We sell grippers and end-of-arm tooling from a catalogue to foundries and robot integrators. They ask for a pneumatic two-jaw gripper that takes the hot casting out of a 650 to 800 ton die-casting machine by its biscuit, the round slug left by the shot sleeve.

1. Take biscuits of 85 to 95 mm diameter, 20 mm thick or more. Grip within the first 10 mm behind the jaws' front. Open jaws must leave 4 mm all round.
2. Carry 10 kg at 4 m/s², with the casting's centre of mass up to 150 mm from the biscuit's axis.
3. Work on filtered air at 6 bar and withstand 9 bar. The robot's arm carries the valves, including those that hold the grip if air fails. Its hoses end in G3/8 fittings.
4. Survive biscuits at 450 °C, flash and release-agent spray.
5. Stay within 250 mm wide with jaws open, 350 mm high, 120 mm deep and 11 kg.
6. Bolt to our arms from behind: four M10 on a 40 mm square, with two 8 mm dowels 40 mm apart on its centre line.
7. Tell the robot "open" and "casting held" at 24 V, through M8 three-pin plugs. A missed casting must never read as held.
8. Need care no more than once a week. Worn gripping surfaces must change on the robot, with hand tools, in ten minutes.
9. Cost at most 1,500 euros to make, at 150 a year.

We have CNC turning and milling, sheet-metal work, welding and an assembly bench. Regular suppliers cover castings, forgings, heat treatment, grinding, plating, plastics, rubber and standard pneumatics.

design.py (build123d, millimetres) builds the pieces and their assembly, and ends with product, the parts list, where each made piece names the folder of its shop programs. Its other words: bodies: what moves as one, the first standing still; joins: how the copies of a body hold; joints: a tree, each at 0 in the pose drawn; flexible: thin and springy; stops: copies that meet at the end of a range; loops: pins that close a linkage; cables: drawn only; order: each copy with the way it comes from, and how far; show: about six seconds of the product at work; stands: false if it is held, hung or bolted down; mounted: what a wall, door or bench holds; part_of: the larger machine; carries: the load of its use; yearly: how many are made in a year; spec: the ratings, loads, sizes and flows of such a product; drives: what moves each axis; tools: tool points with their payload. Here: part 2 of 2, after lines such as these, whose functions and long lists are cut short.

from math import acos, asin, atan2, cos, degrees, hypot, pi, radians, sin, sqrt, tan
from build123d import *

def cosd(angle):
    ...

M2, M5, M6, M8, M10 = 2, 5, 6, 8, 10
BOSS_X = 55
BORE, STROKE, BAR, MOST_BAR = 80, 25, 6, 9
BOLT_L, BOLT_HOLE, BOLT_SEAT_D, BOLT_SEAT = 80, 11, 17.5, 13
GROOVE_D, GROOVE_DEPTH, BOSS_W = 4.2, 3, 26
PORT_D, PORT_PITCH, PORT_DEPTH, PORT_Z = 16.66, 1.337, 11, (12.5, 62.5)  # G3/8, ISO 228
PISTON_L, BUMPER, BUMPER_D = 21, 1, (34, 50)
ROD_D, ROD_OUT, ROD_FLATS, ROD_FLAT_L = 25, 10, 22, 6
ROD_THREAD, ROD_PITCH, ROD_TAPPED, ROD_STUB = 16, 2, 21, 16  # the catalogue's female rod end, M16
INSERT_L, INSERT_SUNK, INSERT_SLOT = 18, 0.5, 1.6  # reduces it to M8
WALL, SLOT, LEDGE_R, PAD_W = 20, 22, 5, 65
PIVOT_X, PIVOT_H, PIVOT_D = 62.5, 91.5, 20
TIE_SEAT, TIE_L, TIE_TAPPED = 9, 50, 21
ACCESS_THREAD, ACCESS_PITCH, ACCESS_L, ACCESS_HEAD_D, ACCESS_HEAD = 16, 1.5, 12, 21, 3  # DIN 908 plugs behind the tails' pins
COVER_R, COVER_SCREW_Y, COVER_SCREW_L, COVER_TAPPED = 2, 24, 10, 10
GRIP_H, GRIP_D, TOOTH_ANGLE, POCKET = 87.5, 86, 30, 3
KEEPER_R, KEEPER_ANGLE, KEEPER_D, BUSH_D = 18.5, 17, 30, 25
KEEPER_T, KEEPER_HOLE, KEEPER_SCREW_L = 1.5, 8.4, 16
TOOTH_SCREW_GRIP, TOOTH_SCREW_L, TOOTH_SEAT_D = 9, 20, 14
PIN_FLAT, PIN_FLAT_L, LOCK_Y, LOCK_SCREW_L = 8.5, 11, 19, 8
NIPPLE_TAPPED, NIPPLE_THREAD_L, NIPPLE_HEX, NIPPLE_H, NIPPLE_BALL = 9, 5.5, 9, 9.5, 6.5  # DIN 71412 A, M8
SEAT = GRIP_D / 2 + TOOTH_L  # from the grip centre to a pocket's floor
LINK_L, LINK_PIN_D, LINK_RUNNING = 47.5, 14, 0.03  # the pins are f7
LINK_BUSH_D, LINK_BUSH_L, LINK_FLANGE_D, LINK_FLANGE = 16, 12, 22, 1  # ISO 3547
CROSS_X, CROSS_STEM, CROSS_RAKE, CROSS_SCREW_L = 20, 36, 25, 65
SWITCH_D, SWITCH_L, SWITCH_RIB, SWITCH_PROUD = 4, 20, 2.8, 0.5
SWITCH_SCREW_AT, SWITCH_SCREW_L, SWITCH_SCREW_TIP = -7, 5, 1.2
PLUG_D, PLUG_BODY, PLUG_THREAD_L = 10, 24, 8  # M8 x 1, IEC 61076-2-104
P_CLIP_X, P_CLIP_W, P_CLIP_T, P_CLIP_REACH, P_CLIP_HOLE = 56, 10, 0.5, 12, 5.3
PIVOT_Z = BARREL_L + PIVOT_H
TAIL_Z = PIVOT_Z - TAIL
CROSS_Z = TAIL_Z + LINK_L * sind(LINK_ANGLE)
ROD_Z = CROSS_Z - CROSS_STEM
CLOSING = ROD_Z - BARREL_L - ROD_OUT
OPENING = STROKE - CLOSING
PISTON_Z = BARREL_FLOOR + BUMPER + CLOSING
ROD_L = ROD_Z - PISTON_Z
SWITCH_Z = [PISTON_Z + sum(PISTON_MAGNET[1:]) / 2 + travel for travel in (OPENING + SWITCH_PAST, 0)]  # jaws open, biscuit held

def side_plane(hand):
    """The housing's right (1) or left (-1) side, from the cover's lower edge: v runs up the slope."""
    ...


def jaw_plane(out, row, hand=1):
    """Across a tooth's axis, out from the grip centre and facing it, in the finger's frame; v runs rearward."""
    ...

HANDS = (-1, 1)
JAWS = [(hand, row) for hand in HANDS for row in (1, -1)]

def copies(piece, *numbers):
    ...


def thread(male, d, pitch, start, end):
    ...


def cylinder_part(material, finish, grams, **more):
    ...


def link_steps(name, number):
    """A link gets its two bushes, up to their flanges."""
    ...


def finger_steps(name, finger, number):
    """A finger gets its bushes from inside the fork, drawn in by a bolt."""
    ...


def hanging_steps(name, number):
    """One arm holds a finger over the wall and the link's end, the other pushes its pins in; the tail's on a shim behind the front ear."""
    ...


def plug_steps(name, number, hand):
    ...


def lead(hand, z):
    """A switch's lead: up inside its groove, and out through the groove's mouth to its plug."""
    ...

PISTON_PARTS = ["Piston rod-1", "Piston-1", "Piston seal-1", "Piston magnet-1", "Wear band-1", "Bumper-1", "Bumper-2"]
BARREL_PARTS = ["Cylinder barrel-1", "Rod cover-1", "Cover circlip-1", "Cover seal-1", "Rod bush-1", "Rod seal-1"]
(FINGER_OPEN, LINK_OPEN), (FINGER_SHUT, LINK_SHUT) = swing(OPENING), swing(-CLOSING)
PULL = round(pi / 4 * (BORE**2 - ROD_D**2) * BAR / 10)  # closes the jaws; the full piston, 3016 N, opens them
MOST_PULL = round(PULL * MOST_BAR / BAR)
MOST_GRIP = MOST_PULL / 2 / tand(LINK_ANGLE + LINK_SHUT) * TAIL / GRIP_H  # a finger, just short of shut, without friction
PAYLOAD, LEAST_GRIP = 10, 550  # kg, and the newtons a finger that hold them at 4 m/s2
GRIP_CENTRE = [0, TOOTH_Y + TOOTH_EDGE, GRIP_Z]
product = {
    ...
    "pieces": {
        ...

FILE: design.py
        "Piston": cylinder_part("aluminium 6061-T6", "aluminium", 225),
        "Piston rod": cylinder_part("steel C45", "chrome", 225, threads=[thread(False, ROD_THREAD, ROD_PITCH, (0, 0, ROD_L), (0, 0, ROD_L - ROD_TAPPED))]),
        "Piston seal": cylinder_part("rubber FKM", "brown rubber", 9),
        "Piston magnet": cylinder_part("ferrite", "dark grey plastic", 12),
        "Wear band": cylinder_part("PTFE", "white plastic", 4),
        "Bumper": cylinder_part("rubber FKM", "black rubber", 4),
        "Cylinder screw": {"bought": f"ISO4762 M10x{BOLT_L}", "finish": "blackened steel"},
        "Bridge screw": {"bought": f"ISO4762 M8x{TIE_L}", "finish": "blackened steel"},
        "Tooth screw": {"bought": f"ISO4762 M8x{TOOTH_SCREW_L}", "finish": "blackened steel"},
        "Crosshead screw": {"bought": f"ISO4762 M8x{CROSS_SCREW_L}", "finish": "blackened steel"},  # 12.9
        "Rod insert": {"bought": f"threaded reducing insert M{ROD_THREAD} to M8 x {INSERT_L}, steel", "material": "steel C45", "finish": "blackened steel", "grams": 18,
                       "threads": [thread(True, ROD_THREAD, ROD_PITCH, (0, 0, 0), (0, 0, -INSERT_L)), thread(False, M8, 1.25, (0, 0, 0), (0, 0, -INSERT_L))]},
        "Link bush": {"bought": f"flanged dry bush ISO 3547, {LINK_PIN_D} x {LINK_BUSH_D} x {LINK_BUSH_L}, PTFE on bronze, maintenance-free, 140 MPa, 280 C", "material": "phosphor bronze", "finish": "bronze", "grams": 6},
        "Access plug": {"bought": f"screw plug DIN 908 M{ACCESS_THREAD} x {ACCESS_PITCH}", "material": "free-cutting steel 11SMnPb30", "finish": "zinc steel", "grams": 22,
                        "threads": [thread(True, ACCESS_THREAD, ACCESS_PITCH, (0, 0, 0), (0, 0, -ACCESS_L))]},
        "Lock screw": {"bought": f"ISO4026 M6x{LOCK_SCREW_L}", "finish": "blackened steel"},
        "Grease nipple": {"bought": "grease nipple DIN 71412 A, M8", "material": "free-cutting steel 11SMnPb30", "finish": "zinc steel", "grams": 4, "threads": [thread(True, M8, 1.25, (0, 0, 0), (0, 0, -NIPPLE_THREAD_L))]},
        "Keeper screw": {"bought": f"ISO7380 M8x{KEEPER_SCREW_L}", "finish": "stainless steel"},
        "Keeper washer": {"bought": f"mudguard washer {KEEPER_HOLE} x {KEEPER_D} x {KEEPER_T}, A2", "material": "stainless steel 304", "finish": "stainless steel", "grams": 8},
        "Cover screw": {"bought": f"ISO7380 M5x{COVER_SCREW_L}", "finish": "stainless steel"},
        "Clip screw": {"bought": f"ISO7380 M5x{COVER_SCREW_L}", "finish": "stainless steel"},
        "Switch": {"bought": "magnetic cylinder sensor for a 4 mm round groove, two-wire, 24 V 40 mA, potted, IP67, with moulded lead", "material": "PBT-GF30", "finish": "black plastic", "grams": 2,
                   "threads": [thread(False, 2, 0.4, (0, GROOVE_DEPTH + SWITCH_PROUD, SWITCH_SCREW_AT), (0, -SWITCH_D / 2, SWITCH_SCREW_AT))]},
        "Switch screw": {"bought": f"ISO4026 M2x{SWITCH_SCREW_L}", "finish": "stainless steel"},
        "Plug": {"bought": "M8 plug, 3 pins, keyed, IP67, moulded on the sensor's lead", "material": "PA6", "finish": "black plastic", "grams": 6},  # its threaded collar and pins are brass
        "Plug clip": {"bought": f"P-clip for {PLUG_D} mm, {P_CLIP_W} wide, A2", "material": "stainless steel 304", "finish": "stainless steel", "grams": 3, "flexible": True},
    },
    "bodies": {
        "frame": ["Housing-1"],
        "piston": [*PISTON_PARTS, "Rod insert-1", "Crosshead-1", "Crosshead screw-1", *copies("Link pin", 1, 3)],
        "left link": ["Link-1", *copies("Link bush", 1, 2)],
        "right link": ["Link-2", *copies("Link bush", 3, 4)],
        "left finger": ["Left finger-1", *copies("Pivot bush", 1, 2), *copies("Tooth", 1, 2), *copies("Tooth screw", 1, 2), "Keeper washer-1", "Keeper screw-1", "Link pin-2"],
        "right finger": ["Right finger-1", *copies("Pivot bush", 3, 4), *copies("Tooth", 3, 4), *copies("Tooth screw", 3, 4), "Keeper washer-2", "Keeper screw-2", "Link pin-4"],
    },
    "joins": [  # the fastening screws and the rod's insert also have thread locker, the teeth's screws a 340 C grade
        *[[bush, "Left finger-1", "press"] for bush in copies("Pivot bush", 1, 2)],
        *[[bush, "Right finger-1", "press"] for bush in copies("Pivot bush", 3, 4)],
        *[[bush, "Link-1", "press"] for bush in copies("Link bush", 1, 2)],
        *[[bush, "Link-2", "press"] for bush in copies("Link bush", 3, 4)],
        *[[f"Link pin-{n}", fork, "press"] for n, fork in enumerate(("Crosshead-1", "Left finger-1", "Crosshead-1", "Right finger-1"), 1)],
        *[[f"Plug clip-{n}", f"Plug-{n}", "clamp"] for n in (1, 2)],
    ],
    "joints": [
        {"name": "piston", "type": "slide", "on": "frame", "moves": "piston", "at": [0, 0, ROD_Z], "axis": [0, 0, 1], "range": [-CLOSING, OPENING]},
        {"name": "left finger", "type": "hinge", "on": "frame", "moves": "left finger", "at": [-PIVOT_X, -SLOT / 2, PIVOT_Z], "axis": [0, -1, 0], "range": [FINGER_SHUT, FINGER_OPEN]},
        {"name": "right finger", "type": "hinge", "on": "frame", "moves": "right finger", "at": [PIVOT_X, -SLOT / 2, PIVOT_Z], "axis": [0, 1, 0], "range": [FINGER_SHUT, FINGER_OPEN]},
        {"name": "left link", "type": "hinge", "on": "piston", "moves": "left link", "at": [-CROSS_X, 0, CROSS_Z], "axis": [0, -1, 0], "range": [LINK_SHUT, LINK_OPEN]},
        {"name": "right link", "type": "hinge", "on": "piston", "moves": "right link", "at": [CROSS_X, 0, CROSS_Z], "axis": [0, 1, 0], "range": [LINK_SHUT, LINK_OPEN]},
    ],
    "loops": [
        {"between": ["left link", "left finger"], "at": [-PIVOT_X, 0, TAIL_Z], "axis": [0, 1, 0]},
        {"between": ["right link", "right finger"], "at": [PIVOT_X, 0, TAIL_Z], "axis": [0, 1, 0]},
    ],
    "stops": [
        {"joint": "piston", "at": -CLOSING, "between": ["Bumper-1", "Cylinder barrel-1"]},
        {"joint": "piston", "at": OPENING, "between": ["Bumper-2", "Rod cover-1"]},
    ],
    "drives": [{"joint": "piston", "by": ["Cylinder barrel-1", "Piston rod-1"], "rated": PULL, "peak": MOST_PULL, "speed": 250}],
    "tools": [{"on": "Housing-1", "at": GRIP_CENTRE, "payload_kg": PAYLOAD}],  # the payload hangs between the teeth of both fingers
    "carries": [{"on": copies("Tooth", 1, 2, 3, 4), "newtons": round(PAYLOAD * 9.81)}],
    # Air: 6 bar, 9 at most, 1.7 litres of free air a cycle. The upper G3/8 port closes the jaws, the lower one opens them.
    # The 5/2 valve, the pilot check valves that keep the grip on air loss, fittings, hoses and stop circuit belong to the robot's arm.
    # Supply: 24 V DC from the robot's I/O and fused there, 40 mA at most for each switch. Each has a two-core lead with its own moulded plug:
    # pin 1 is plus, and pin 4 goes to a digital input of the robot, which closes the circuit. Switch-1, with Plug-1, is on when the jaws are open.
    "cables": [lead(hand, z) for hand, z in zip(HANDS, SWITCH_Z)],
    # The pivots are greased weekly through their nipples; the links' bushes and the guides need no grease.
    "order": [
        {"put": ["Housing-1"]},  # in a vise, flange upward until the cylinder is bolted on; then with the pins upright, so that no link swings
        {"put": copies("Guide", 1, 2), "from": [0, 0, -1], "travel": 80},
        {"put": ["Centring ring-1"], "from": [0, 0, -1], "travel": 20},
        {"group": "cylinder", "steps": [
            {"put": BARREL_PARTS + PISTON_PARTS},
            {"put": ["Rod insert-1"], "from": [0, 0, 1], "travel": 30},
        ]},
        {"put": ["@cylinder"], "from": [0, 0, -1], "travel": 40},
        {"put": copies("Cylinder screw", 1, 2, 3, 4), "from": [0, 0, -1], "travel": 100},
        link_steps("left link", 1),
        link_steps("right link", 2),
        {"group": "toggle", "steps": [
            {"put": ["Crosshead-1"]},
            {"put": ["@left link"], "from": [-1, 0, 0], "travel": 40},
            {"put": ["@right link"], "from": [1, 0, 0], "travel": 40},
            {"put": copies("Link pin", 1, 3), "from": [0, 1, 0], "travel": 30},
        ]},
        {"put": ["@toggle"], "from": [0, 0, 1], "travel": 100},
        {"put": ["Crosshead screw-1"], "from": [0, 0, 1], "travel": 120},
        finger_steps("left jaw", "Left finger-1", 1),
        finger_steps("right jaw", "Right finger-1", 2),
        *hanging_steps("left jaw", 1),
        *hanging_steps("right jaw", 2),
        {"put": copies("Lock screw", 1, 2), "from": [0, 0, 1], "travel": 20},
        {"put": copies("Grease nipple", 1, 2) + copies("Access plug", 1, 2), "from": [0, 1, 0], "travel": 40},
        {"put": copies("Keeper washer", 1, 2), "from": [0, -1, 0], "travel": 20},
        {"put": copies("Keeper screw", 1, 2), "from": [0, -1, 0], "travel": 30},
        {"put": ["Bridge-1"], "from": [0, 0, 1], "travel": 190},
        {"put": copies("Bridge screw", 1, 2), "from": [0, -1, 0], "travel": 70},
        *[{"put": copies("Tooth", n), "path": [list(jaw_plane(SEAT, row, hand).z_dir * 2 * POCKET), [0, -50, 0]]} for n, (hand, row) in enumerate(JAWS, 1)],
        *[{"put": copies("Tooth screw", n), "from": list(-jaw_plane(SEAT, row, hand).z_dir), "travel": 50} for n, (hand, row) in enumerate(JAWS, 1)],
        {"put": ["Side cover-1"], "from": list(side_plane(-1).z_dir), "travel": 30},
        {"put": copies("Cover screw", 1, 2, 3, 4), "from": list(side_plane(-1).z_dir), "travel": 30},
        {"put": ["Side cover-2"], "from": list(side_plane(1).z_dir), "travel": 30},
        {"put": copies("Cover screw", 5, 6, 7, 8), "from": list(side_plane(1).z_dir), "travel": 30},
        {"put": copies("Switch", 1, 2), "from": [0, 0, -1], "travel": 60},  # each lead is laid in through its groove's mouth
        *[{"put": copies("Switch screw", n), "from": [hand, 0, 0], "travel": 15} for n, hand in enumerate(HANDS, 1)],
        plug_steps("left plug", 1, -1),
        plug_steps("right plug", 2, 1),
        {"put": ["@left plug"], "from": [0, 0, -1], "travel": 20},
        {"put": ["@right plug"], "from": [0, 0, -1], "travel": 20},
        {"put": copies("Clip screw", 1, 2), "from": [0, 0, -1], "travel": 30},
    ],
    "show": [
        {"move": {"piston": OPENING}, "seconds": 1.2},
        {"move": {"piston": 0}, "seconds": 1},
        {"move": {"piston": OPENING}, "seconds": 1},
        {"move": {"piston": -CLOSING}, "seconds": 1.2},
        {"move": {"piston": OPENING}, "seconds": 1},
        {"move": {"piston": 0}, "seconds": 0.8},
    ],
    "spec": {
        "size": [175, None, 314],
        "grams": 9700,
        "mates": [["Cylinder barrel-1", "G3/8"], ["Housing-1", "M10"]],
        "work": [{"drive": "piston", "by": "fluid", "out": "right finger", "travel": 14, "newtons": 2 * LEAST_GRIP * GRIP_H, "rated": PULL}],
        "flows": [
            {"of": "air", "bar": BAR, "in": [2 - BOSS_X, 0, PORT_Z[0]], "out": [0, 0, PISTON_Z - 2 * BUMPER], "bore": 4},
            {"of": "air", "bar": BAR, "in": [2 - BOSS_X, 0, PORT_Z[1]], "out": [ROD_D, 0, PISTON_Z + PISTON_L + 3 * BUMPER], "bore": 4},
        ],
        "loads": [
            {"in": "Cylinder barrel-1", "bar": MOST_BAR},
            *[{"on": f"Tooth-{n}", "newtons": round(MOST_GRIP / 2 / cosd(TOOTH_ANGLE)), "way": list(-jaw_plane(SEAT, row, hand).z_dir)} for n, (hand, row) in enumerate(JAWS, 1)],
        ],
    },
}
